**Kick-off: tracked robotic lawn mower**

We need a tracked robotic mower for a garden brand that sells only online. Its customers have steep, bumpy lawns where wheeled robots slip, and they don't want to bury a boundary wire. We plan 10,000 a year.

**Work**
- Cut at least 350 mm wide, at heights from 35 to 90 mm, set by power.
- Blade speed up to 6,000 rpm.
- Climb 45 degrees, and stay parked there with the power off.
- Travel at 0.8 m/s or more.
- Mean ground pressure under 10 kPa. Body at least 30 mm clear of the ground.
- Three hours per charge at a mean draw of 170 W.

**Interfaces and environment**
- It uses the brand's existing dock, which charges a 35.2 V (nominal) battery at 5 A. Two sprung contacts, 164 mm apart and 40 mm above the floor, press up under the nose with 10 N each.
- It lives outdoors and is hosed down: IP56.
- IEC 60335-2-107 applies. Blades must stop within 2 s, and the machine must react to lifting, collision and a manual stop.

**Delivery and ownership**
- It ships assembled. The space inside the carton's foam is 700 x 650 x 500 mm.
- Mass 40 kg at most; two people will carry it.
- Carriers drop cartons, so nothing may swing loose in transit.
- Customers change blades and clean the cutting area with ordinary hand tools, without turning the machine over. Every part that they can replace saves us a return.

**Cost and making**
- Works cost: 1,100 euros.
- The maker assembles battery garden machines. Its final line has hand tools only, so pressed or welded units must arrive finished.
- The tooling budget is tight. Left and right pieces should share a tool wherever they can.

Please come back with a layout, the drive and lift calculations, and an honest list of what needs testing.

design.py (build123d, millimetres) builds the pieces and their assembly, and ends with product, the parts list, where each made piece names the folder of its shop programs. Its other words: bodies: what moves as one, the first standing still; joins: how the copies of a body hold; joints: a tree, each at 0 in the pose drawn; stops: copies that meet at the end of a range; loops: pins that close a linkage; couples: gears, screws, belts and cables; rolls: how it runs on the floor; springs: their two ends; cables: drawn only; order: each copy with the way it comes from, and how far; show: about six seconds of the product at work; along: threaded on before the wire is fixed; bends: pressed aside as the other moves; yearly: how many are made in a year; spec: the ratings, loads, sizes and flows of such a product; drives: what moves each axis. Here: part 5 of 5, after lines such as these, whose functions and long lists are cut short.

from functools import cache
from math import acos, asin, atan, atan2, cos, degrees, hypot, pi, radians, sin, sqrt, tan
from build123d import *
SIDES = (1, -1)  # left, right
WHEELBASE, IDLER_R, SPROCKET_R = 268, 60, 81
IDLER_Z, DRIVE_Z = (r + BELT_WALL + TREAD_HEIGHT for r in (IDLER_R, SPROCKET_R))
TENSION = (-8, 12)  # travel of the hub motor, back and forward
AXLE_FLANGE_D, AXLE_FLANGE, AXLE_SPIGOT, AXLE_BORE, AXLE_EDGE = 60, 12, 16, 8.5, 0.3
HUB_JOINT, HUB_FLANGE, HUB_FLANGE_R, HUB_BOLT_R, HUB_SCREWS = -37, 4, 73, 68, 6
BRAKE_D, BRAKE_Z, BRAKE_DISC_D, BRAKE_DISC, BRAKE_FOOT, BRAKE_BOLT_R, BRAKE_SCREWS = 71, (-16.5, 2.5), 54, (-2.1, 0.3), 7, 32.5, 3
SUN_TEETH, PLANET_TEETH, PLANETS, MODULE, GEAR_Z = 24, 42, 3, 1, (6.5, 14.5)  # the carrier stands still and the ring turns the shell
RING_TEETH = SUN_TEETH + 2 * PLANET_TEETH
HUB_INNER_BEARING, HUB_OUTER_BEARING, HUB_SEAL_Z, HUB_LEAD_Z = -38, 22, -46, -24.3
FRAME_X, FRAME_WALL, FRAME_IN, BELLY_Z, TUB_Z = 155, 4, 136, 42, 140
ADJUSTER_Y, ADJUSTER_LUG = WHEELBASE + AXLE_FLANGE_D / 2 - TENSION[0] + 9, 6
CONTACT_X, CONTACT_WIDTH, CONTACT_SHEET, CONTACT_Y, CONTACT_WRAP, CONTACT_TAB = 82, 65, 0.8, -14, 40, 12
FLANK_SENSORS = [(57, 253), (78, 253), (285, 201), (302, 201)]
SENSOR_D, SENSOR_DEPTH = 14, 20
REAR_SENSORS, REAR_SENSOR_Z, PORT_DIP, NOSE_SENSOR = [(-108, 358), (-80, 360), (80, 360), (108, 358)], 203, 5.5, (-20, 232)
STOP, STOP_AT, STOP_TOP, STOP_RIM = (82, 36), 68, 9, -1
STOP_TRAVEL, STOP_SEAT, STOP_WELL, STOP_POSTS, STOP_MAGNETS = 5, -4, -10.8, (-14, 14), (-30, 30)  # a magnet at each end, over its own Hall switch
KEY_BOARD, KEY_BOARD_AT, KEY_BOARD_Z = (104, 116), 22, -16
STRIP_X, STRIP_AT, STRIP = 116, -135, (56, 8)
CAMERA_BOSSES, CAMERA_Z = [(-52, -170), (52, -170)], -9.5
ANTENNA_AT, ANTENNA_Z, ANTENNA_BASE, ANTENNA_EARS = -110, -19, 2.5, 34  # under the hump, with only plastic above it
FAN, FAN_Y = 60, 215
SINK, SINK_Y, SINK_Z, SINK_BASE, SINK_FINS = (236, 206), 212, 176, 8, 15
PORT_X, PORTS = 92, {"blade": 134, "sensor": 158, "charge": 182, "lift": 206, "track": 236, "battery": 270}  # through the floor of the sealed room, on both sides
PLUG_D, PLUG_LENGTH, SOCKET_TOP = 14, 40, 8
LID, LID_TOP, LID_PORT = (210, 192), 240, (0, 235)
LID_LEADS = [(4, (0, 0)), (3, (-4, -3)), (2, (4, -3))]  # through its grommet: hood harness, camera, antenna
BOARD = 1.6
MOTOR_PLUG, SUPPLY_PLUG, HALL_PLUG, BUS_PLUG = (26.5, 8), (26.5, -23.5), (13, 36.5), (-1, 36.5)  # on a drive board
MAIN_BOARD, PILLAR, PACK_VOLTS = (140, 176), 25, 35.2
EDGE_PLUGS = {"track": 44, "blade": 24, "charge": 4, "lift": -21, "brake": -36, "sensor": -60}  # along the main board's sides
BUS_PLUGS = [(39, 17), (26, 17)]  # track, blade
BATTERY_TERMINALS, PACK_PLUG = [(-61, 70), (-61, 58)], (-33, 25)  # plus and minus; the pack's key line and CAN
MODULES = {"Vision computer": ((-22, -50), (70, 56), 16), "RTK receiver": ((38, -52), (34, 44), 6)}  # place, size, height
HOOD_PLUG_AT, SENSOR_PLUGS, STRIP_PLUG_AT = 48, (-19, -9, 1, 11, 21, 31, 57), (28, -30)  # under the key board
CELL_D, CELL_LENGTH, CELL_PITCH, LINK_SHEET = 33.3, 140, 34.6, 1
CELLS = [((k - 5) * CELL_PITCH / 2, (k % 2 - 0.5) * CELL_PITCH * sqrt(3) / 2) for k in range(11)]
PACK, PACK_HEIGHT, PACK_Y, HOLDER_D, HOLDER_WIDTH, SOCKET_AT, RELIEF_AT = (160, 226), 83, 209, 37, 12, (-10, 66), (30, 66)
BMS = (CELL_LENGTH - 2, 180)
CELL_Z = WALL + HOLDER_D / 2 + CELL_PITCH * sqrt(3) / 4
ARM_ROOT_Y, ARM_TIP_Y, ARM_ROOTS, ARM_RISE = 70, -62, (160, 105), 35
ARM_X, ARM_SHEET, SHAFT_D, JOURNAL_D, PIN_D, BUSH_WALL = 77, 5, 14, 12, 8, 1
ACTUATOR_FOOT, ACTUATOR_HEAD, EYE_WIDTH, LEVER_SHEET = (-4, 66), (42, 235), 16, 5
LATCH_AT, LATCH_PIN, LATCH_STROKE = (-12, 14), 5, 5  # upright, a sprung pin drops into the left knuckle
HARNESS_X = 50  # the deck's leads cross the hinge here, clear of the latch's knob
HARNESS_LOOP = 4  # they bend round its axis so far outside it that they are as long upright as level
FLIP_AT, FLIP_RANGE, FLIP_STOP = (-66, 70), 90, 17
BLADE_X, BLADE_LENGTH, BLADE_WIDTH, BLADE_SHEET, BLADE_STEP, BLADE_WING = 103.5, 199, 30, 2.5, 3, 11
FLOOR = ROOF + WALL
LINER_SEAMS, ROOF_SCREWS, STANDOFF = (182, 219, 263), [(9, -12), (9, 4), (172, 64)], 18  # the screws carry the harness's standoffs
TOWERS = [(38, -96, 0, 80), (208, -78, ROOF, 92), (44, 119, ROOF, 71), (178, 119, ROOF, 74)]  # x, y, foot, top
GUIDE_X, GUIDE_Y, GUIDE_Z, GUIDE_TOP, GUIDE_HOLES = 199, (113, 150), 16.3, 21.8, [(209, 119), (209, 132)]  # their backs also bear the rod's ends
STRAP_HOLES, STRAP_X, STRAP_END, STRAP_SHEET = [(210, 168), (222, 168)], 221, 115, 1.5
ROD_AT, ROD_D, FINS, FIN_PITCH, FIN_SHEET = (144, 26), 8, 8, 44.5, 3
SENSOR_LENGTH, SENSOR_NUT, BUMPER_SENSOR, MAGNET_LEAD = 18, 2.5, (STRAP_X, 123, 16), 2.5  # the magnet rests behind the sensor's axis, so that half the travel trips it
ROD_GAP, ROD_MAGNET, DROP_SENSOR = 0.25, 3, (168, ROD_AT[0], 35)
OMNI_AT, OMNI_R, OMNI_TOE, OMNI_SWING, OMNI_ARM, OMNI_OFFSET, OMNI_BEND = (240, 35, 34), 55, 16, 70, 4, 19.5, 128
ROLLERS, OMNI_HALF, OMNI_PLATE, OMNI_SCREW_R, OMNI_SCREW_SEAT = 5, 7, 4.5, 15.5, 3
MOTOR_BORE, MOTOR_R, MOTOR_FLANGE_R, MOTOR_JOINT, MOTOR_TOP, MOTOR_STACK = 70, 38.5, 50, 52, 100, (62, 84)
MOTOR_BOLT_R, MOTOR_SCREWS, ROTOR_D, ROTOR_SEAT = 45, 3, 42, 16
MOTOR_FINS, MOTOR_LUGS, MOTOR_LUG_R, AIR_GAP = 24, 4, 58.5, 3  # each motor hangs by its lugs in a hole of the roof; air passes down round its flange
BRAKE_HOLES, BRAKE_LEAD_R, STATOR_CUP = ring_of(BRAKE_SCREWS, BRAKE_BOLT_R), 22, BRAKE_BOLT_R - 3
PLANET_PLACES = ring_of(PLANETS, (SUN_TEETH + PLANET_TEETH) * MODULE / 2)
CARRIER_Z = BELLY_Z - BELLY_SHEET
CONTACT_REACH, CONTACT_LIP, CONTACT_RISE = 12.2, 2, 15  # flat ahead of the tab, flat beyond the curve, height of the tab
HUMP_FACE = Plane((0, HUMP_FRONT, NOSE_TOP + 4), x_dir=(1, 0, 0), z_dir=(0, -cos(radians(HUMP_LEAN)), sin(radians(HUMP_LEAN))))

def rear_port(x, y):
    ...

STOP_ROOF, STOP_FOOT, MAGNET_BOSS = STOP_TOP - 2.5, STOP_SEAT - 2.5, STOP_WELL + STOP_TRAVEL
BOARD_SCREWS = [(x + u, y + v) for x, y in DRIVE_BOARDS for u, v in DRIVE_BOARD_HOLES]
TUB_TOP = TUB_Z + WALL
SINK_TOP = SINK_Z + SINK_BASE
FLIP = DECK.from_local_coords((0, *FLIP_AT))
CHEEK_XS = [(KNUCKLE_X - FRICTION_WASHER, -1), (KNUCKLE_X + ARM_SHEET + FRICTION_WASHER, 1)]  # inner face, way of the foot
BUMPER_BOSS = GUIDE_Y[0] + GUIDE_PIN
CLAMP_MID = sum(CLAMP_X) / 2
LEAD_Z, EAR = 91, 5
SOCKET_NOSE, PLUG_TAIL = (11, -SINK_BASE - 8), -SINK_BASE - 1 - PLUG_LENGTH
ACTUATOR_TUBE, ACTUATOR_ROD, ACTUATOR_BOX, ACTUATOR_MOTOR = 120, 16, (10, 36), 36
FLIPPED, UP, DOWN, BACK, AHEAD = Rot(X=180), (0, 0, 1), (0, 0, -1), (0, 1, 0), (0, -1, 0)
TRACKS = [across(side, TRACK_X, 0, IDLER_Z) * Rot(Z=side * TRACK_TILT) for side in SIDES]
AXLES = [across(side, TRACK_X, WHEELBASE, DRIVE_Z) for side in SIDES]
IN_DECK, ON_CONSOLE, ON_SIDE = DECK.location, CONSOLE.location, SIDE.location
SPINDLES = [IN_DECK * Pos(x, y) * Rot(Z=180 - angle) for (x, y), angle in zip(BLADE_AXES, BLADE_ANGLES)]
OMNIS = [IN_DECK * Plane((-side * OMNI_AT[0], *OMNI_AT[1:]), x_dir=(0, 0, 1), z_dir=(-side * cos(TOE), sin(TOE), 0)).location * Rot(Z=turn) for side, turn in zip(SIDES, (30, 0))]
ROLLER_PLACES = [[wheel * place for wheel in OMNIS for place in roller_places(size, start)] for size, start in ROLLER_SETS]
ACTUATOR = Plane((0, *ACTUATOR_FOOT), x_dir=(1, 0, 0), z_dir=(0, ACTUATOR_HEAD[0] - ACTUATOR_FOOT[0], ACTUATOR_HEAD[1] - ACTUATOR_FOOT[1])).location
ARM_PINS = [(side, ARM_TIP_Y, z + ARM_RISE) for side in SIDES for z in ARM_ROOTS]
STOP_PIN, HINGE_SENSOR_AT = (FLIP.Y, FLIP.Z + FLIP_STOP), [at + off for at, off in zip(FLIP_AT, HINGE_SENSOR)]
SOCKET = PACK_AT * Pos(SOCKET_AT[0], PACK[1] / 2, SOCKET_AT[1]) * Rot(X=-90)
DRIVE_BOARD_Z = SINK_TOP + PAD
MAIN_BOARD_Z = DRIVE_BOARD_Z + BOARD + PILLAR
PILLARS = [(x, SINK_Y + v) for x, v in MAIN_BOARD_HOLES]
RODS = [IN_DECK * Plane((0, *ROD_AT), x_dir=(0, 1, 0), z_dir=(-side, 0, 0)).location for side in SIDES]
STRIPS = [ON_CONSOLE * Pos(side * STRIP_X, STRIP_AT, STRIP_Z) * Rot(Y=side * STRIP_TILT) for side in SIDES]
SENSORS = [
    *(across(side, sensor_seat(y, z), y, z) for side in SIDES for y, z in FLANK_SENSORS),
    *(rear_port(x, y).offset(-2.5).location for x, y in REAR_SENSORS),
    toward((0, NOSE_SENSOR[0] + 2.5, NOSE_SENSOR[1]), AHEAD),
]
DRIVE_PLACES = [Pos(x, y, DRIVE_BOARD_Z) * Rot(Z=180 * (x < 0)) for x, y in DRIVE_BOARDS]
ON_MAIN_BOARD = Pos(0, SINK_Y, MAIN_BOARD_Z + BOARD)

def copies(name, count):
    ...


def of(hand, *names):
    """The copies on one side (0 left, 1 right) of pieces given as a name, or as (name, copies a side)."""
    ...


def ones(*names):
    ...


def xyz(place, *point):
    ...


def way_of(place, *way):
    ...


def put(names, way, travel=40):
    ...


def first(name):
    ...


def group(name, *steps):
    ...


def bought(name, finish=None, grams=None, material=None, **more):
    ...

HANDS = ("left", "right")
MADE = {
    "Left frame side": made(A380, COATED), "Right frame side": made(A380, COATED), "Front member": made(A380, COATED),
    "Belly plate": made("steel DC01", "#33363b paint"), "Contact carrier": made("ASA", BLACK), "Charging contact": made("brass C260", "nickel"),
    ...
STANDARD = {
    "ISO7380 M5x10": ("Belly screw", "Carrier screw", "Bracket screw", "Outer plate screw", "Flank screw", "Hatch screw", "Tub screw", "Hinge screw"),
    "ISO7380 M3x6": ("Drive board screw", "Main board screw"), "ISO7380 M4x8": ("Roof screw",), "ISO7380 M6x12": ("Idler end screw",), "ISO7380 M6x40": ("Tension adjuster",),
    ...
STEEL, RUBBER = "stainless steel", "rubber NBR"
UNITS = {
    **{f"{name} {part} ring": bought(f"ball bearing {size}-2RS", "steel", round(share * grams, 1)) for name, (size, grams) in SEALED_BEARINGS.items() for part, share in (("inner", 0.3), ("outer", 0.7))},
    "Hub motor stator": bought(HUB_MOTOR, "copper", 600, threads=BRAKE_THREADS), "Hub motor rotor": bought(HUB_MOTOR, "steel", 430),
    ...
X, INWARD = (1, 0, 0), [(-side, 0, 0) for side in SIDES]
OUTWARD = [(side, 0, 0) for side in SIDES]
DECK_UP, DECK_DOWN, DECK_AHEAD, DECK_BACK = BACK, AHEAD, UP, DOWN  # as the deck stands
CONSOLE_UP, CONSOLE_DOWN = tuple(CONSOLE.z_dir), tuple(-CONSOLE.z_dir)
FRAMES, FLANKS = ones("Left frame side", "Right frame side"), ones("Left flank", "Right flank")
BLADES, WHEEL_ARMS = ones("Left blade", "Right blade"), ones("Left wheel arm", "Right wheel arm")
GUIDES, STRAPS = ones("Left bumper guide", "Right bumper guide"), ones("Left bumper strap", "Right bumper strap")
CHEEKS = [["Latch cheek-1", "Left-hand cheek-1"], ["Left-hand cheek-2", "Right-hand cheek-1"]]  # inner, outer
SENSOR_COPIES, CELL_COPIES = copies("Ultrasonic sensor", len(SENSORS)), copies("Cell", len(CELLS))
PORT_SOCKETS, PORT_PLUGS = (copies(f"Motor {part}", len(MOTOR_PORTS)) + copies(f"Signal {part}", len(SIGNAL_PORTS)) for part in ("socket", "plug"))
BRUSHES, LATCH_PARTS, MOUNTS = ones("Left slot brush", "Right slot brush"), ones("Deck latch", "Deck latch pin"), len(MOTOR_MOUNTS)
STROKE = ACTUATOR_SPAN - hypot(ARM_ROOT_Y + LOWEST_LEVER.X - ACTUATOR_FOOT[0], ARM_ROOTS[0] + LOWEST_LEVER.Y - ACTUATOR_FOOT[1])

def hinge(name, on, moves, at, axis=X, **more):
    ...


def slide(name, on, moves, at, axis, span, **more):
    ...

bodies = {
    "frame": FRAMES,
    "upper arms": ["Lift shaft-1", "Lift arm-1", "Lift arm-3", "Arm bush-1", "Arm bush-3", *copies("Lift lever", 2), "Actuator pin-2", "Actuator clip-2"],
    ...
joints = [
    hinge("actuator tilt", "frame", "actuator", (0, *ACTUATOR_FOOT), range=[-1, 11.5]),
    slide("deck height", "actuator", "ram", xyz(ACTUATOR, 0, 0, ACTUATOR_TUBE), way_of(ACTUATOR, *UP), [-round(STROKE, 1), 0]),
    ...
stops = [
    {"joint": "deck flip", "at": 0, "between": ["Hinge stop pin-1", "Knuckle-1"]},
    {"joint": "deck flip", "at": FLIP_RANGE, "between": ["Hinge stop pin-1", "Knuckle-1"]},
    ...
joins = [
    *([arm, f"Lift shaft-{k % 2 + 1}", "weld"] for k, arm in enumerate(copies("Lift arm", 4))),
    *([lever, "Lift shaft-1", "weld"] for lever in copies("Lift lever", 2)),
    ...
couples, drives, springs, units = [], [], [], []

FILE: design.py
for k, (hand, side) in enumerate(zip(HANDS, SIDES)):
    out, inward, wheel_out, wheel_in = OUTWARD[k], INWARD[k], way_of(OMNIS[k], *UP), way_of(OMNIS[k], *DOWN)
    my = lambda name: of(k, name)[0]
    race = lambda name, count=1, n=0: [of(k, (f"{name} {part} ring", count))[n] for part in ("inner", "outer")]
    pairs = [(roller, pin, place) for name, places in zip(("Big roller", "Small roller"), ROLLER_PLACES) for roller, pin, place in zip(of(k, (name, ROLLERS)), of(k, (f"{name} pin", ROLLERS)), places[k * ROLLERS:])]
    cheek_nuts, planets, fins = of(k, ("Cheek clinch nut", 4)), of(k, ("Planet gear", PLANETS)), of(k, ("Guard fin", FINS // 2))
    clinched = [(my("Track bracket"), of(k, ("Bracket clinch nut", 4))), (STRAPS[k], of(k, ("Strap clinch nut", 2))), (CHEEKS[k][0], cheek_nuts[:2]), (CHEEKS[k][1], cheek_nuts[2:])]
    bodies |= {
        f"{hand} motor": of(k, "Hub axle", "Axle lead seal", "Hub motor stator", "Hub circlip", "Hub main bearing inner ring", "Hub end bearing inner ring", "Tension plate", "Cable bush", ("Tension clamp screw", 4),
                            "Track brake", ("Brake screw", BRAKE_SCREWS), "Planet carrier", ("Rotor bearing inner ring", 2)),
        f"{hand} rotor": of(k, "Hub motor rotor", "Sun gear", "Brake disc", ("Rotor bearing outer ring", 2)),
        **{planet.lower(): [planet] for planet in planets},
        f"{hand} adjuster": of(k, "Tension adjuster", "Adjuster nut"),
        f"{hand} sprocket": of(k, "Sprocket", "Hub shell", "Hub cover", "Hub O-ring", "Ring gear", "Hub seal", "Hub main bearing outer ring", "Hub end bearing outer ring", ("Hub screw", HUB_SCREWS)),
        f"{hand} idler": of(k, "Idler", ("Idler bearing outer ring", 2)),
        f"{hand} blade": [BLADES[k], *of(k, "Blade spindle", "Blade motor rotor", "Drive pin", "Thrust washer", "Blade hub", "Blade nut", "Spindle bearing inner ring", "Top bearing inner ring")],
        f"{hand} wheel arm": [WHEEL_ARMS[k], *fins, *of(k, "Fin rod", "Rod magnet", "Wheel bolt", "Wheel standoff", "Wheel spacer", "Wheel washer", "Wheel nut", ("Wheel bearing inner ring", 2))],
        f"{hand} omni wheel": of(k, "Outer wheel hub", "Inner wheel hub", ("Wheel screw", ROLLERS), ("Wheel bearing outer ring", 2)),
        **{roller.lower(): [roller, pin] for roller, pin, _ in pairs},
    }
    bodies["deck"] += CHEEKS[k] + of(k, "Blade motor flange", "Blade motor can", "Blade motor stator", "Spindle seal", "Spindle bearing outer ring", "Top bearing outer ring", ("Motor can screw", MOTOR_SCREWS), ("Motor screw", MOTOR_LUGS),
                                     ("Motor insert", MOTOR_LUGS), "Wave washer", "Wheel drop sensor", ("Harness standoff", len(ROOF_SCREWS)), ("Roof screw", len(ROOF_SCREWS)),
                                     "Motor O-ring", "Motor lead grommet", ("Cheek clinch nut", 4), "Bumper sensor", ("Guide screw", 2), "Bumper spring", "Rod clamp", ("Rod clamp screw", 2), ("Friction washer", 2), "Hinge bolt", "Hinge disc spring", "Hinge nut", "Hinge stop pin", "Hinge stop clip", ("Hinge screw", 4))
    joints += [
        slide(f"{hand} tension", "frame", f"{hand} motor", xyz(AXLES[k]), AHEAD, list(TENSION), holds_by=[my("Tension plate"), FRAMES[k]]),
        hinge(f"{hand} adjuster", "frame", f"{hand} adjuster", (side * (FRAME_X + AXLE_FLANGE / 2), ADJUSTER_Y, DRIVE_Z), BACK, range=[360 * mm for mm in TENSION]),
        hinge(f"{hand} track", f"{hand} motor", f"{hand} sprocket", xyz(AXLES[k])),
        hinge(f"{hand} rotor", f"{hand} motor", f"{hand} rotor", xyz(AXLES[k])),
        *(hinge(planet.lower(), f"{hand} motor", planet.lower(), xyz(AXLES[k], *at, sum(GEAR_Z) / 2)) for planet, at in zip(planets, PLANET_PLACES)),
        hinge(f"{hand} idler", "frame", f"{hand} idler", xyz(TRACKS[k])),
        hinge(f"{hand} blade", "deck", f"{hand} blade", xyz(SPINDLES[k], 0, 0, MOTOR_STACK[0]), (DECK_DOWN, DECK_UP)[k]),
        hinge(f"{hand} wheel arm", "deck", f"{hand} wheel arm", xyz(RODS[k], 0, 0, CLAMP_MID), (-1, 0, 0), range=[0, OMNI_SWING], holds_by="load"),
        hinge(f"{hand} omni wheel", f"{hand} wheel arm", f"{hand} omni wheel", xyz(OMNIS[k]), wheel_out),
        *(hinge(roller.lower(), f"{hand} omni wheel", roller.lower(), xyz(place), way_of(place, *UP)) for roller, _, place in pairs),
    ]
    stops += [{"joint": f"{hand} tension", "at": end, "between": [my("Hub axle"), FRAMES[k]]} for end in TENSION]
    stops += [{"joint": f"{hand} wheel arm", "at": end, "between": [WHEEL_ARMS[k], "Deck base-1"]} for end in (0, OMNI_SWING)]
    couples += [
        {"follows": f"{hand} idler", "drive": f"{hand} track", "between": [my("Idler"), my("Sprocket")], "belt": my("Track")},
        {"follows": f"{hand} tension", "drive": f"{hand} adjuster", "ratio": 1 / 360, "between": [my("Hub axle"), my("Tension adjuster")]},
        *({"follows": planet.lower(), "drive": f"{hand} track", "ratio": RING_TEETH / PLANET_TEETH, "between": [planet, my("Ring gear")], "unit": True} for planet in planets),
        {"follows": f"{hand} rotor", "drive": planets[0].lower(), "ratio": -PLANET_TEETH / SUN_TEETH, "between": [my("Sun gear"), planets[0]], "unit": True},
    ]
    drives += [
        {"joint": f"{hand} track", "by": of(k, "Hub motor stator", "Hub motor rotor"), "rated": 12, "peak": 30, "speed": 700, "brake": True},  # 3 and 7.4 N m, times 4.5, less a tenth
        {"joint": f"{hand} blade", "by": of(k, "Blade motor stator", "Blade motor rotor"), "rated": 0.48, "peak": 0.95, "speed": 36000},  # the rated torque holds up to 3000 rpm
    ]
    springs += [
        {"copy": my("Bumper spring"), "from": ["deck", xyz(IN_DECK, -side * GUIDE_X, GUIDE_Y[1], GUIDE_Z)], "to": ["bumper", xyz(IN_DECK, -side * GUIDE_X, BUMPER_BOSS, GUIDE_Z)]},
        {"copy": my("Stop spring"), "from": ["frame", xyz(ON_CONSOLE, STOP_POSTS[k], STOP_AT, STOP_SEAT)], "to": ["stop button", xyz(ON_CONSOLE, STOP_POSTS[k], STOP_AT, STOP_ROOF)]},
    ]
    joins += [
        *([ring_, my("Idler"), "press"] for ring_ in of(k, ("Idler bearing outer ring", 2))),
        *([ring_, my(seat), how] for n in (0, 1) for ring_, seat, how in zip(race("Rotor bearing", 2, n), ("Hub axle", "Hub motor rotor"), ("glue", "press"))),
        *([race("Wheel bearing", 2, n)[1], my(hub), "press"] for n, hub in enumerate(("Outer wheel hub", "Inner wheel hub"))),
        *([piece, my("Fin rod"), "weld"] for piece in [*fins, WHEEL_ARMS[k]]),
        *([my(piece), my(seat), how] for piece, seat, how in (
            ("Hub main bearing outer ring", "Hub cover", "press"), ("Hub end bearing outer ring", "Hub shell", "press"), ("Spindle bearing inner ring", "Blade spindle", "press"),
            ("Top bearing inner ring", "Blade spindle", "press"), ("Spindle bearing outer ring", "Blade motor flange", "glue"),
            ("Sun gear", "Hub motor rotor", "press"), ("Planet carrier", "Hub axle", "press"), ("Ring gear", "Hub shell", "glue"), ("Track", "Track cord", "overmould"), ("Rod magnet", "Fin rod", "glue"),
            ("Hub motor stator", "Hub axle", "press"), ("Hub seal", "Hub cover", "press"), ("Blade motor rotor", "Blade spindle", "press"),
            ("Blade motor stator", "Blade motor can", "glue"), ("Spindle seal", "Blade motor flange", "press"), ("Drive pin", "Blade spindle", "press"), ("Hub circlip", "Hub axle", "snap"), ("LED bar", "Light strip", "glue"),
            ("Cable bush", "Tension plate", "press"), ("Axle lead seal", "Hub axle", "press"), ("Motor lead grommet", "Blade motor can", "press"))),
        *([grommet, my(piece), how] for grommet in of(k, ("Guard grommet", 2)) for piece, how in (("Outer plate", "snap"), ("Track guard", "press"))),
        *([bush, FRAMES[k], "press"] for bush in of(k, ("Shaft bush", 2))),
        *([roller, pin, "overmould"] for roller, pin, _ in pairs),
        *([nut, sheet, "press"] for sheet, nuts in clinched for nut in nuts),
        [my("Charging contact"), "Contact carrier-1", "glue"], [my("Bumper magnet"), STRAPS[k], "glue"],
        [my("Bumper insert"), "Bumper-1", "press"],  # it is knurled, and is melted in
    ]
    units += [
        group(f"{hand} frame side", first(FRAMES[k]), put(of(k, ("Shaft bush", 2)), inward), put(my("Idler axle"), out), put(my("Idler washer"), inward), put(my("Idler nut"), inward)),
        group(f"{hand} hub cover", first(my("Hub cover")), put(my("Hub seal"), out), put(race("Hub main bearing"), out), put(my("Hub O-ring"), out)),
        group(f"{hand} hub shell", first(my("Hub shell")), put(race("Hub end bearing"), inward, 70), put(my("Ring gear"), inward, 70)),
        group(f"{hand} rotor", first(my("Hub motor rotor")), put(race("Rotor bearing", 2, 0), inward), put(race("Rotor bearing", 2, 1), out), put(my("Sun gear"), out)),
        group(f"{hand} hub motor", first(my("Hub axle")), put(my("Axle lead seal"), inward), put(f"@{hand} hub cover", out, 80), put(my("Hub circlip"), out, 60), put(my("Hub motor stator"), out, 70),
              put(of(k, "Track brake", "Brake disc"), out, 60), put(of(k, ("Brake screw", BRAKE_SCREWS)), out), put(f"@{hand} rotor", out, 70), put([my("Planet carrier"), *planets], out),
              put(f"@{hand} hub shell", out, 70), put(my("Sprocket"), out, 70), put(of(k, ("Hub screw", HUB_SCREWS)), inward)),
        group(f"{hand} track", first(my("Track cord")), {"put": [my("Track")], "in_place": "poured"}),
        group(f"{hand} idler wheel", first(my("Idler")), put(race("Idler bearing", 2, 0), inward), put(my("Idler spacer"), out, 60), put(race("Idler bearing", 2, 1), out)),
        group(f"{hand} flank", first(FLANKS[k]), put(my("Handle cup"), inward), put(of(k, ("Handle screw", 2)), inward), put(of(k, ("Ultrasonic sensor", 4)), inward)),
        group(f"{hand} spindle", first(my("Blade spindle")), put(my("Blade motor rotor"), DECK_UP), put(race("Top bearing"), DECK_UP), put(race("Spindle bearing"), DECK_DOWN, 60)),
        group(f"{hand} motor can", first(my("Blade motor can")), put(my("Blade motor stator"), DECK_DOWN, 50), put(my("Motor lead grommet"), inward, 15)),
        group(f"{hand} blade motor", first(my("Blade motor flange")), put(my("Spindle seal"), DECK_UP), put(my("Motor O-ring"), DECK_UP), put(f"@{hand} spindle", DECK_UP, 70), put(my("Wave washer"), DECK_UP), put(f"@{hand} motor can", DECK_UP, 60),
              put(of(k, ("Motor can screw", MOTOR_SCREWS)), DECK_UP, 60), put(my("Thrust washer"), DECK_DOWN), put(my("Drive pin"), way_of(SPINDLES[k], *BACK))),
        group(f"{hand} bracket", first(my("Track bracket")), put(clinched[0][1], inward, 15)),
        group(f"{hand} outer cheek", first(CHEEKS[k][1]), put(cheek_nuts[2:], DECK_UP)),
        group(f"{hand} hinge", first(CHEEKS[k][0]), put(cheek_nuts[:2], DECK_UP), *([put(LATCH_PARTS, inward)], [put("Deck down sensor-1", inward), put("Sensor lock nut-1", inward)])[k],
              put(my("Hinge bolt"), inward), put(my("Hinge stop pin"), inward), put(of(k, ("Friction washer", 2))[0], out), put(my("Knuckle"), out),
              put(of(k, ("Friction washer", 2))[1], out), put(f"@{hand} outer cheek", out), put(my("Hinge disc spring"), out), put(my("Hinge nut"), out), put(my("Hinge stop clip"), AHEAD, 20)),
        *(group(roller.lower(), first(pin), put(roller, way_of(place, *UP))) for roller, pin, place in pairs),
        group(f"{hand} inner wheel hub", first(my("Inner wheel hub")), put(race("Wheel bearing", 2, 1), wheel_in)),
        group(f"{hand} omni wheel", first(my("Outer wheel hub")), put(race("Wheel bearing", 2, 0), wheel_out), put(my("Wheel spacer"), wheel_in), *(put(f"@{roller.lower()}", wheel_in) for roller, _, _ in pairs),
              put(f"@{hand} inner wheel hub", wheel_in), put(of(k, ("Wheel screw", ROLLERS)), wheel_in)),
        group(f"{hand} wheel arm", first(my("Fin rod")), put(fins, tuple(Vector(DECK_BACK) + Vector(DECK_DOWN))), put(WHEEL_ARMS[k], out), put(my("Rod magnet"), DECK_AHEAD), put(my("Wheel bolt"), wheel_out, 50),
              *(put(piece, wheel_in, 50) for piece in (my("Wheel standoff"), f"@{hand} omni wheel", my("Wheel washer"), my("Wheel nut")))),
        group(f"{hand} strap", first(STRAPS[k]), put(clinched[1][1], DECK_UP), put(my("Bumper magnet"), DECK_UP)),
    ]
drives.append({"joint": "deck height", "by": ones("Lift actuator", "Lift actuator rod"), "rated": 1200, "peak": 1500, "speed": 6, "brake": True})


def both(steps):
    return [step for k in (0, 1) for step in steps(k)]


order = [
    *units,
    group("upper arms", first("Lift shaft-1"), *both(lambda k: [put(of(k, "Lift lever"), OUTWARD[k], 160), put(f"Lift arm-{2 * k + 1}", OUTWARD[k], 90), put(f"Arm bush-{2 * k + 1}", OUTWARD[k])])),
    group("lower arms", first("Lift shaft-2"), *both(lambda k: [put(f"Lift arm-{2 * k + 2}", OUTWARD[k], 90), put(f"Arm bush-{2 * k + 2}", OUTWARD[k])])),
    group("contact carrier", first("Contact carrier-1"), put(copies("Charging contact", 2), DOWN)),
    group("electronics", first("Heat sink-1"), put(PORT_SOCKETS, UP), put(ones("Fan gland", "Battery gland", "Vent"), DOWN), put(copies("Thermal pad", 4), UP), put(copies("Drive board", 4), UP),
          put(copies("Drive board screw", len(BOARD_SCREWS) - len(PILLARS)), UP), put(copies("Pillar", len(PILLARS)), UP), put("Main board-1", UP), put(copies("Main board screw", len(PILLARS)), UP), put(ones("Vision computer", "RTK receiver"), UP)),
    group("lid", first("Electronics lid-1"), put("Lid grommet-1", UP)),
    group("cells", first("Cell holder-1"), put(CELL_COPIES, INWARD[0], 160), put("Cell holder-2", OUTWARD[1]), *both(lambda k: [put(copies("Cell link", len(CELLS) - 1)[k::2], OUTWARD[k])]), put("Battery management board-1", UP)),
    group("battery", first("Battery case-1"), put("@cells", UP, 100), put(ones("Battery socket", "Battery relief vent"), BACK), put("Battery lid-1", UP)),
    group("stop button", first("Stop button-1"), put(copies("Stop magnet", 2), CONSOLE_DOWN)),
    group("key board", first("Key board-1"), put("Display-1", CONSOLE_UP)),
    group("top cover", first("Top cover-1"), put("Camera window-1", tuple(HUMP_FACE.z_dir)), put("Display window-1", CONSOLE_UP), put(copies("Light strip", 2), CONSOLE_DOWN), put(copies("LED bar", 2), CONSOLE_DOWN),
          put(SENSOR_COPIES[8:12], way_of(SENSORS[8], *DOWN)), put("Stereo camera-1", CONSOLE_DOWN, 60), put(copies("Camera screw", 2), CONSOLE_DOWN),
          put("GNSS antenna-1", CONSOLE_DOWN), put(copies("Antenna screw", 2), CONSOLE_DOWN), put(copies("Stop spring", 2), CONSOLE_UP), put("@stop button", CONSOLE_UP),
          put(copies("Stop washer", 2), CONSOLE_DOWN), put(copies("Stop screw", 2), CONSOLE_DOWN), put("Keypad-1", CONSOLE_DOWN), put("@key board", CONSOLE_DOWN), put(copies("Key board screw", 4), CONSOLE_DOWN)),
    group("hood", first("Nose-1"), put([SENSOR_COPIES[12], *BRUSHES], BACK, 50), *both(lambda k: [put(f"@{HANDS[k]} flank", OUTWARD[k], 60)]), put(copies("Nose screw", 4), BACK), put("@top cover", CONSOLE_UP, 120), put(copies("Top cover screw", 6), CONSOLE_DOWN)),
    group("bumper", first("Bumper-1"), put(copies("Bumper insert", 2), DECK_BACK), *both(lambda k: [put(f"@{HANDS[k]} strap", DECK_BACK, 60)]), put(copies("Strap screw", 4), DECK_DOWN),
          put(copies("Bumper spring", 2), DECK_BACK), put(GUIDES, DECK_BACK, 60), put(copies("Guide pin", 2), DECK_BACK, 70)),
    group("deck", first("Deck base-1"), put(copies("Motor insert", MOUNTS), DECK_UP), *both(lambda k: [put(f"@{HANDS[k]} blade motor", DECK_UP, 110)]), put(copies("Motor screw", MOUNTS), DECK_UP, 60),
          put(copies("Bumper sensor", 2), DECK_DOWN), put(copies("Wheel drop sensor", 2), DECK_UP), put(copies("Harness standoff", 2 * len(ROOF_SCREWS)), DECK_UP), put(copies("Roof screw", 2 * len(ROOF_SCREWS)), DECK_DOWN, 60),
          put("Deck cover-1", DECK_UP, 120), put(copies("Deck cover screw", 2 * len(TOWERS)), DECK_DOWN, 100), *both(lambda k: [put(f"@{HANDS[k]} hinge", DECK_BACK, 90)]), put(copies("Hinge screw", 8), DECK_DOWN, 60),
          *both(lambda k: [put(f"@{HANDS[k]} wheel arm", DECK_DOWN, 110)]), put(copies("Rod clamp", 2), DECK_DOWN), put(copies("Rod clamp screw", 4), DECK_DOWN), put("@bumper", DECK_AHEAD, 70), put(copies("Guide screw", 4), DECK_DOWN),
          put(copies("Blade hub", 2), DECK_DOWN, 60), put(BLADES, DECK_DOWN), put(copies("Blade nut", 2), DECK_DOWN)),
    first("Front member-1"), put("@left frame side", OUTWARD[0]), put(of(0, ("Member screw", 2)), OUTWARD[0]), put("@upper arms", INWARD[0]), put("@lower arms", INWARD[0], 30),
    put("@right frame side", OUTWARD[1]), put(of(1, ("Member screw", 2)), OUTWARD[1]),
    {"put": ones("Lift actuator", "Lift actuator rod"), "path": [(0, 0, 6), (0, -150, 0)]}, put(copies("Actuator pin", 2), X, 35), put(copies("Actuator clip", 2), BACK, 16),
    *both(lambda k: [
        put(f"@{HANDS[k]} idler wheel", OUTWARD[k], 70), put(of(k, "Idler end washer"), OUTWARD[k]), put(of(k, "Idler end screw"), OUTWARD[k]),
        put(f"@{HANDS[k]} hub motor", OUTWARD[k]), put(of(k, "Tension plate"), INWARD[k]), put(of(k, "Cable bush"), INWARD[k], 20), put(of(k, ("Tension clamp screw", 4)), INWARD[k]), put(of(k, "Adjuster nut"), UP), put(of(k, "Tension adjuster"), BACK, 60),
        put(f"@{HANDS[k]} bracket", OUTWARD[k]), put(of(k, ("Bracket screw", 4)), OUTWARD[k], 110)]),
    put("Tub-1", UP, 100), put(copies("Tub screw", 6), UP), put("Fan-1", UP), put(copies("Fan screw", 4), UP),
    put("@electronics", UP, 60), put("Lid gasket-1", UP, 60), put("@lid", UP, 70), put(copies("Lid screw", 6), UP, 70),

    *({"put": [f"@{hand} track"], "in_place": "wound"} for hand in HANDS),  # each is walked on over its wheels while the motor is slid forward
    *both(lambda k: [put(of(k, "Outer plate"), OUTWARD[k]), put(of(k, ("Outer plate screw", 4)), OUTWARD[k]), put(of(k, ("Guard grommet", 2)), OUTWARD[k])]),
    put("@deck", AHEAD, 100), *both(lambda k: [put(of(k, ("Arm pin", 2)), OUTWARD[k], 20), put(of(k, ("Arm clip", 2)), AHEAD, 16)]),
    put("@contact carrier", DOWN), put(copies("Carrier screw", 4), DOWN), put(PORT_PLUGS, DOWN, 55), put("Belly plate-1", DOWN), put(copies("Belly screw", 8), DOWN),
    put("@hood", UP, 220), *both(lambda k: [put(of(k, ("Flank screw", 3)), OUTWARD[k], 110), put(of(k, "Track guard"), OUTWARD[k])]),
    put("@battery", BACK, 300), put("Battery plug-1", BACK), put("Rear hatch-1", BACK, 70), put(copies("Hatch screw", 2), BACK, 60),
]

# Supply rails, and what hangs on them:
#   35.2 V, 40 A from the battery through its management board, the battery lead (2 x 6 mm2) and the main board's fuse. The management
#     board's main switch leaves every rail dead until the power key, the leftmost of the four, is held; held again, it switches off.
#     Four drive boards (track 14 A peak on a 15 A fuse, blade 17 A peak on 20 A; the controller holds their sum to 40 A), each with
#     a supply lead (2 x 2.5 mm2, flat), a lead for CAN and enable, and a motor lead (3 x 1.5 mm2, and cores for three Hall sensors,
#     a thermistor and the brake); each makes its own 12 V, 5 V and 3.3 V. The charging contacts, 5 A, feed the rail through a fuse and a diode.
#   24 V, 3 A from the main board: both track brakes, the fan, the deck-down sensor, and the lift actuator's bridge; the actuator's lead
#     also carries its potentiometer
#   5 V, 5 A from the main board: vision computer with camera, RTK receiver with antenna, the bumper and wheel-drop sensors, and by the
#     hood harness the key board with its display, ultrasonic modules and LED bars
#   3.3 V on each board for its controller
#   Either of the stop button's magnets works a Hall switch on the key board, which clears a latch on the main board. That stops tracks,
#   blades and lift and drops both brakes without the computer, until the button is up and the user starts the mower again.
#   The blades also need the deck level and both wheels on the ground: two comparators hold the wheels' angles against the actuator's
#   potentiometer, and trip after a fifth of a second. A broken lead stops the blades too.
#   Motors slow down by shorting their windings; the tracks' brakes are on whenever they have no current; the actuator's screw locks itself.
#   Every lead from outside the sealed room, but the battery's and the fan's, ends in a plug under its floor. The hood's three leads lie
#   in loops on the lid, so that the hood can be lifted and unplugged.
def cable(d, *corners, finish="black rubber"):
    """A lead through corners (body, x, y, z), each rounded to a little over three diameters; a bare point keeps the body before it.
    A corner that names two bodies is a bend that opens as the joint between them turns."""
    on, places = ("frame",), []
    for corner in corners:
        on = corner[:-3] or on[-1:]
        places.append((on, Vector(*corner[-3:])))
    ways = [(b - a).normalized() for (_, a), (_, b) in zip(places, places[1:])]
    through = [(*places[0], ways[0])]
    for (on, corner), before, after in zip(places[1:], ways, ways[1:]):
        reach = 3.2 * d * tan(radians(before.get_angle(after)) / 2)
        through += [(on[:1], corner - before * reach, before), (on[-1:], corner + after * reach, after)] if reach > 0.5 else [(on, corner, after)]
    through.append((*places[-1], ways[-1]))
    return {"d": d, "finish": finish, "through": [[body, tuple(point), tuple(way)] for (body,), point, way in through]}


def in_deck(side, x, y, z):
    return ("deck", *xyz(IN_DECK, -side * x, y, z))


def to_deck(side, x, lift):
    """From the side channel between the lift arms to the hinge, where the leads bend side by side round its axis."""
    middle, arm = sum(ARM_ROOTS) / 2 + lift, side * (ARM_X + ARM_SHEET / 2)
    return [("frame", side * x, 100, middle - 20), (side * x, ARM_ROOT_Y, middle - 6), ("lower arms", arm, 10, middle + 16), ("knuckles", arm, ARM_TIP_Y + 4, middle + ARM_RISE - 1),
            (side * HARNESS_X, FLIP.Y + 38, FLIP.Z - HARNESS_LOOP + lift), ("knuckles", "deck", side * (HARNESS_X - lift), FLIP.Y - HARNESS_LOOP, FLIP.Z - HARNESS_LOOP),
            in_deck(side, HARNESS_X - lift, FLIP_AT[0] + 27, FLIP_AT[1] - HARNESS_LOOP + 1.6 * lift)]


DRIVE_TOP, MAIN_TOP, UNDER_HOOD = DRIVE_BOARD_Z + BOARD, MAIN_BOARD_Z + BOARD, LID_TOP + 7
PLUG_X, LEAD_TOP = MAIN_BOARD[0] / 2 - 6, MAIN_TOP + 5
PIGTAIL_Z, TAIL_Z = SINK_TOP + SOCKET_TOP, SINK_TOP + PLUG_TAIL


def port(side, name, z, u=0, v=0):
    return side * (PORT_X + u), PORTS[name] + v, z


def key_plug(u, v):
    return xyz(ON_CONSOLE, u, v, KEY_BOARD_Z - BOARD - 5)


def edge_plug(side, name, out=0, up=0):
    return side * (PLUG_X + out), SINK_Y + EDGE_PLUGS[name], LEAD_TOP + up


def module_plug(name, u=0):
    (x, y), (_, depth), height = MODULES[name]
    return xyz(ON_MAIN_BOARD, x + u, y + depth / 2, height / 2)


def sensor_lead(side, n, *corners):
    return cable(1.5, *corners, key_plug(side * 66, SENSOR_PLUGS[n]), key_plug(side * (KEY_BOARD[0] / 2 - 5.5), SENSOR_PLUGS[n]))


HARNESS_PORT, CAMERA_PORT, ANTENNA_PORT = ((LID_PORT[0] + u, LID_PORT[1] + v) for _, (u, v) in LID_LEADS)
BMS_Z, POLE_X = BELLY_Z + CELL_Z + CELLS[1][1] + HOLDER_D / 2 + 4.5, CELL_LENGTH / 2 + 1.7
(TIE_X, TIE_REAR), _, (TIE_END, TIE_Y) = ROOF_SCREWS


def along_standoffs(lift, *corners):
    z = FLOOR + STANDOFF + 1 + lift
    return [(26, -36, z + 14), (TIE_X, TIE_REAR - 16, z), (TIE_X, TIE_Y, z), (TIE_END + 12, TIE_Y, z), *corners]


DECK_SENSOR_RUNS = [
    along_standoffs(2.2, (STRAP_X, 100, 73), (*BUMPER_SENSOR[:2], 73), (*BUMPER_SENSOR[:2], BUMPER_SENSOR[2] + SENSOR_LENGTH)),
    along_standoffs(0, (164, 98, 73), (164, 130, 72), (*DROP_SENSOR[:2], 70), (*DROP_SENSOR[:2], DROP_SENSOR[2] + SENSOR_LENGTH)),
    [(56, -39, 84), (56, -56, HINGE_SENSOR_AT[1]), (56, *HINGE_SENSOR_AT), (CHEEK_XS[0][0] - SENSOR_LENGTH, *HINGE_SENSOR_AT)],  # on the right only
]
cables = [
    *(cable(1, (side * POLE_X, PACK_Y + y, BELLY_Z + CELL_Z + z), (side * POLE_X, PACK_Y + y, BMS_Z - 6), (side * (BMS[0] / 2 + 0.5), PACK_Y + y, BMS_Z), finish="white plastic")
      for side in SIDES for y, z in CELLS[1::2]),  # the management board senses each link
    *(cable(3.5, (side * POLE_X, PACK_Y + y, BELLY_Z + CELL_Z + z), (side * POLE_X, PACK_Y + y, BMS_Z), (side * (POLE_X - 0.9), PACK_Y + y / 2, BMS_Z), finish=colour)
      for side, (y, z), colour in zip(SIDES, (CELLS[-1], CELLS[0]), ("red rubber", "black rubber"))),
    *(cable(3.5, (SOCKET_AT[0] + u, PACK_Y + BMS[1] / 2, BMS_Z), xyz(SOCKET, u, 0, -8), finish=colour) for u, colour in ((3, "red rubber"), (-3, "black rubber"))),
    cable(2, (SOCKET_AT[0], PACK_Y + BMS[1] / 2, BMS_Z + 3), xyz(SOCKET, 0, -4.5, -8)),  # key line and CAN
    cable(12, xyz(SOCKET, -30, 0, 27), (-PORT_X, *xyz(SOCKET, 0, 0, 27)[1:]), port(-1, "battery", BELLY_Z + SOCKET_AT[1]), port(-1, "battery", SINK_TOP)),
    *(cable(5, port(-1, "battery", SINK_TOP, 0, v), port(-1, "battery", LEAD_TOP, 0, v), (x - 3, SINK_Y + y, LEAD_TOP), finish=colour)
      for (x, y), v, colour in zip(BATTERY_TERMINALS, (3.6, -1.5), ("red rubber", "black rubber"))),  # its cores end in ring lugs
    cable(2, port(-1, "battery", SINK_TOP, -2.5, -5), port(-1, "battery", LEAD_TOP + 10, -2.5, -5), *(xyz(ON_MAIN_BOARD, *PACK_PLUG, up) for up in (15, 4.5))),
    cable(4, ("actuator", *xyz(ACTUATOR, ACTUATOR_MOTOR + 20, 0, 22)), xyz(ACTUATOR, 69, 0, 22), ("frame", 70, 60, 62), (104, 84, 62), port(1, "lift", 62, 12, -6), port(1, "lift", 104), port(1, "lift", TAIL_Z)),
    cable(2.5, port(1, "lift", PIGTAIL_Z), port(1, "lift", LEAD_TOP + 13), edge_plug(1, "lift", up=13), edge_plug(1, "lift", up=3)),
    cable(3, (-FAN / 2, FAN_Y - 15, TUB_TOP + 4), (-60, FAN_Y - 15, TUB_TOP + 1.7), port(-1, "lift", TUB_TOP + 1.7), port(-1, "lift", LEAD_TOP + 12), edge_plug(-1, "lift", up=12), edge_plug(-1, "lift")),
    cable(4, (*HARNESS_PORT, MAIN_TOP + 4.5), (*HARNESS_PORT, UNDER_HOOD + 7.5), (-10, 125, LID_TOP + 3), (45, 125, LID_TOP + 3), (45, 243, LID_TOP + 4.5), (0, 243, LID_TOP + 4.5), key_plug(0, HOOD_PLUG_AT)),  # hood harness
    cable(3, module_plug("Vision computer", 18), (*CAMERA_PORT, MAIN_TOP + 9), (*CAMERA_PORT, UNDER_HOOD + 6.5), (-45, 225, LID_TOP + 2.5), (-45, 290, LID_TOP + 2), (-85, 290, LID_TOP + 2), (-85, 130, LID_TOP + 2), (-50, 70, UNDER_HOOD + 20),
          *(xyz(ON_CONSOLE, -30, CAMERA_BOSSES[0][1] + v, CAMERA_Z - 7) for v in (10, -15))),
    cable(2, module_plug("RTK receiver", -10), (26, 200, MAIN_TOP + 14), (*ANTENNA_PORT, MAIN_TOP + 14), (*ANTENNA_PORT, UNDER_HOOD + 3), (65, ANTENNA_PORT[1], UNDER_HOOD + 3), (65, 290, LID_TOP + 1.5), (90, 290, LID_TOP + 1.5), (90, 130, LID_TOP + 1.5),
          *(xyz(ON_CONSOLE, 0, ANTENNA_AT + 15, ANTENNA_Z - down) for down in (16, 0))),
    sensor_lead(1, 6, *(xyz(SENSORS[12], 0, 0, -SENSOR_DEPTH - back) for back in (0, 5.5)), (24, 10, UNDER_HOOD + 8), (62, 110, UNDER_HOOD + 14)),
]
for k, (hand, side) in enumerate(zip(HANDS, SIDES)):
    drive_places = dict(zip(("blade", "track"), DRIVE_PLACES[2 - 2 * k:]))
    plug = lambda drive, at, out=0, up=10: xyz(drive_places[drive], at[0] + out, at[1], BOARD + up)
    in_hub = lambda *point: (f"{hand} motor", *xyz(AXLES[k], *point))
    strip_x, strip_v, stripped = side * STRIP_PLUG_AT[0], STRIP_PLUG_AT[1], HUB_LEAD_Z - 8.5  # the sheath ends inside the axle
    cables += [
        cable(2.5, in_hub(0, -0.8, stripped), in_hub(0, -0.8, HUB_LEAD_Z), in_hub(-STATOR_CUP, -0.8, HUB_LEAD_Z)),
        cable(1.5, in_hub(0, 1.4, stripped), in_hub(0, 1.4, HUB_LEAD_Z), in_hub(-BRAKE_LEAD_R, 1.4, HUB_LEAD_Z), in_hub(-BRAKE_LEAD_R, 1.4, BRAKE_Z[0])),
        cable(6, in_hub(0, 0, stripped), (side * 142, WHEELBASE, DRIVE_Z), ("frame", side * 116, WHEELBASE, DRIVE_Z), port(side, "track", DRIVE_Z + 6), port(side, "track", TAIL_Z)),
        cable(6, port(side, "blade", TAIL_Z), port(side, "blade", 106), *to_deck(side, PORT_X - 2, 0), in_deck(side, 22, -24, 72), in_deck(side, 26, 0, LEAD_Z), in_deck(side, BLADE_X - ROTOR_D / 2 - 7, 0, LEAD_Z)),
        cable(3.5, (side * (CONTACT_X + 4), CONTACT_Y - 0.4, CARRIER_Z + CONTACT_RISE), (side * (CONTACT_X + 4), CONTACT_Y - 0.4, 70), (side * 110, 40, 70), port(side, "charge", 70, 18, -6), port(side, "charge", 108), port(side, "charge", TAIL_Z),
              finish=("red rubber", "black rubber")[k]),
        cable(3.5, port(side, "charge", PIGTAIL_Z), port(side, "charge", LEAD_TOP), edge_plug(side, "charge"), finish=("red rubber", "black rubber")[k]),
        *(cable(2, port(side, "sensor", TAIL_Z, 0, v), port(side, "sensor", 104 - v, 0, v), port(side, "sensor", 104 - v, 6, -18), *to_deck(side, PORT_X + 6, 7.2 - v), *(in_deck(side, *corner) for corner in run))
          for v, run in zip((0, 2.2, -2.2), DECK_SENSOR_RUNS[:2 + k])),
        cable(2.5, port(side, "sensor", PIGTAIL_Z), port(side, "sensor", LEAD_TOP + 10), edge_plug(side, "sensor", up=10), edge_plug(side, "sensor")),
        *(cable(2.2, port(side, drive, PIGTAIL_Z), port(side, drive, DRIVE_TOP + 17.5), plug(drive, MOTOR_PLUG, 0, 17.5), plug(drive, MOTOR_PLUG)) for drive in drive_places),  # three phases, flat
        *(cable(2, port(side, drive, PIGTAIL_Z, -4), port(side, drive, DRIVE_TOP + 12, -4), plug(drive, (38, 23), 0, 12), plug(drive, (HALL_PLUG[0], 23), 0, 12), plug(drive, HALL_PLUG, 0, 12), plug(drive, HALL_PLUG, 0, 4.5)) for drive in drive_places),
        cable(1.5, port(side, "track", PIGTAIL_Z, -2, -4), port(side, "track", PIGTAIL_Z + 5.5, -2, -4), port(side, "track", PIGTAIL_Z + 5.5, -8, -20), edge_plug(side, "brake", 20, -20), edge_plug(side, "brake", 20, 8),
              edge_plug(side, "brake", up=8), edge_plug(side, "brake")),
        *(cable(3.2, plug(drive, SUPPLY_PLUG), plug(drive, SUPPLY_PLUG, 0, 20.5), plug(drive, SUPPLY_PLUG, 36.5, 20.5), edge_plug(side, drive, 34, -2), edge_plug(side, drive, 6, -2), finish="red rubber") for drive in drive_places),
        *(cable(2, plug(drive, BUS_PLUG, 0, 4.5), plug(drive, BUS_PLUG, 0, 21), (side * 48, y, DRIVE_TOP + 21), (side * 79, y, DRIVE_TOP + 21), (side * 79, y, MAIN_TOP + 14), (side * u, SINK_Y + v, MAIN_TOP + 14), (side * u, SINK_Y + v, MAIN_TOP + 4.5))
          for drive, (u, v), y in zip(("track", "blade"), BUS_PLUGS, (SINK_Y + 15, SINK_Y + 11))),
        cable(1.5, xyz(STRIPS[k], 0, STRIP[0] / 2 - 6, -3), xyz(STRIPS[k], 0, STRIP[0] / 2 - 6, -14), (side * 70, 130, UNDER_HOOD + 16), key_plug(strip_x, strip_v - 14), key_plug(strip_x, strip_v)),
        *(sensor_lead(side, n, xyz(SENSORS[4 * k + n], 0, 0, -SENSOR_DEPTH), (side * 119, y, z), (side * 112, y, max(z, UNDER_HOOD - 1)), (side * 90, y + 2, max(z, UNDER_HOOD))) for n, (y, z) in enumerate(FLANK_SENSORS)),
        *(sensor_lead(side, 4 + n, *(xyz(rear_port(sensor_x, y).location, 0, 0, -back) for back in (SENSOR_DEPTH + 2.5, 38)), (sensor_x * 0.8, 314, UNDER_HOOD)) for n, (sensor_x, y) in enumerate(at for at in REAR_SENSORS if at[0] * side > 0)),
    ]

product = {
    "name": "Tracked robotic lawn mower with a flip-up twin-blade deck",
    "yearly": 10000,
    "pieces": {
        **{name: {"folder": name.lower().replace(" ", "_").replace("-", "_"), **piece} for name, piece in MADE.items()},
        **{name: bought(size, size.startswith(("ISO", "TAPPING")) and "black zinc flake") for size, names in STANDARD.items() for name in names},  # machine screws come with a locking patch to DIN 267-28
        "Blade nut": bought("ISO7040 M10", STEEL),
        **UNITS,
    },
    "bodies": bodies,
    "joins": joins,
    "joints": joints,
    "stops": stops,
    "loops": [
        {"between": ["ram", "upper arms"], "at": (0, *ACTUATOR_HEAD), "axis": X},
        {"between": ["knuckles", "lower arms"], "at": (0, *ARM_PINS[1][1:]), "axis": X},
    ],
    "couples": couples,
    "rolls": {"along": AHEAD, "wheels": [["left track", "Track-1"], ["right track", "Track-2"]], "driven_by": "left track"},
    "bends": [[f"Track cord-{k}", f"Sprocket-{k}"] for k in (1, 2)],  # it gives with the belt that it lies in, as the motor slides
    "drives": drives,
    "springs": springs,
    "cables": cables,
    "order": order,
    "show": [
        {"move": {"deck latch": LATCH_STROKE}, "seconds": 0.3},
        {"move": {"deck flip": FLIP_RANGE}, "seconds": 1.2},
        {"move": {"deck height": -round(STROKE, 1), "left blade": 720, "right blade": 720}, "seconds": 0.8},
        {"move": {"left track": 120, "right track": 120, "left blade": 3600, "right blade": 3600}, "seconds": 2, "steady": True},
        {"move": {"deck height": -round(STROKE / 2, 1), "left wheel arm": 16, "right wheel arm": 16, "left track": 60, "right track": 60}, "seconds": 0.6},
        {"move": {"deck height": 0, "left wheel arm": 37, "right wheel arm": 37, "left track": 0, "right track": 0}, "seconds": 0.7},
        {"move": {"deck flip": 0, "left wheel arm": 0, "right wheel arm": 0}, "seconds": 1.2},
        {"move": {"deck latch": 0}, "seconds": 0.2},
    ],
    "spec": {"grams": 35000, "volts": PACK_VOLTS, "watts": 170, "run_hours": 3, "ip": 56, "use": "vehicle, outdoor", "rpm": 6000},
}
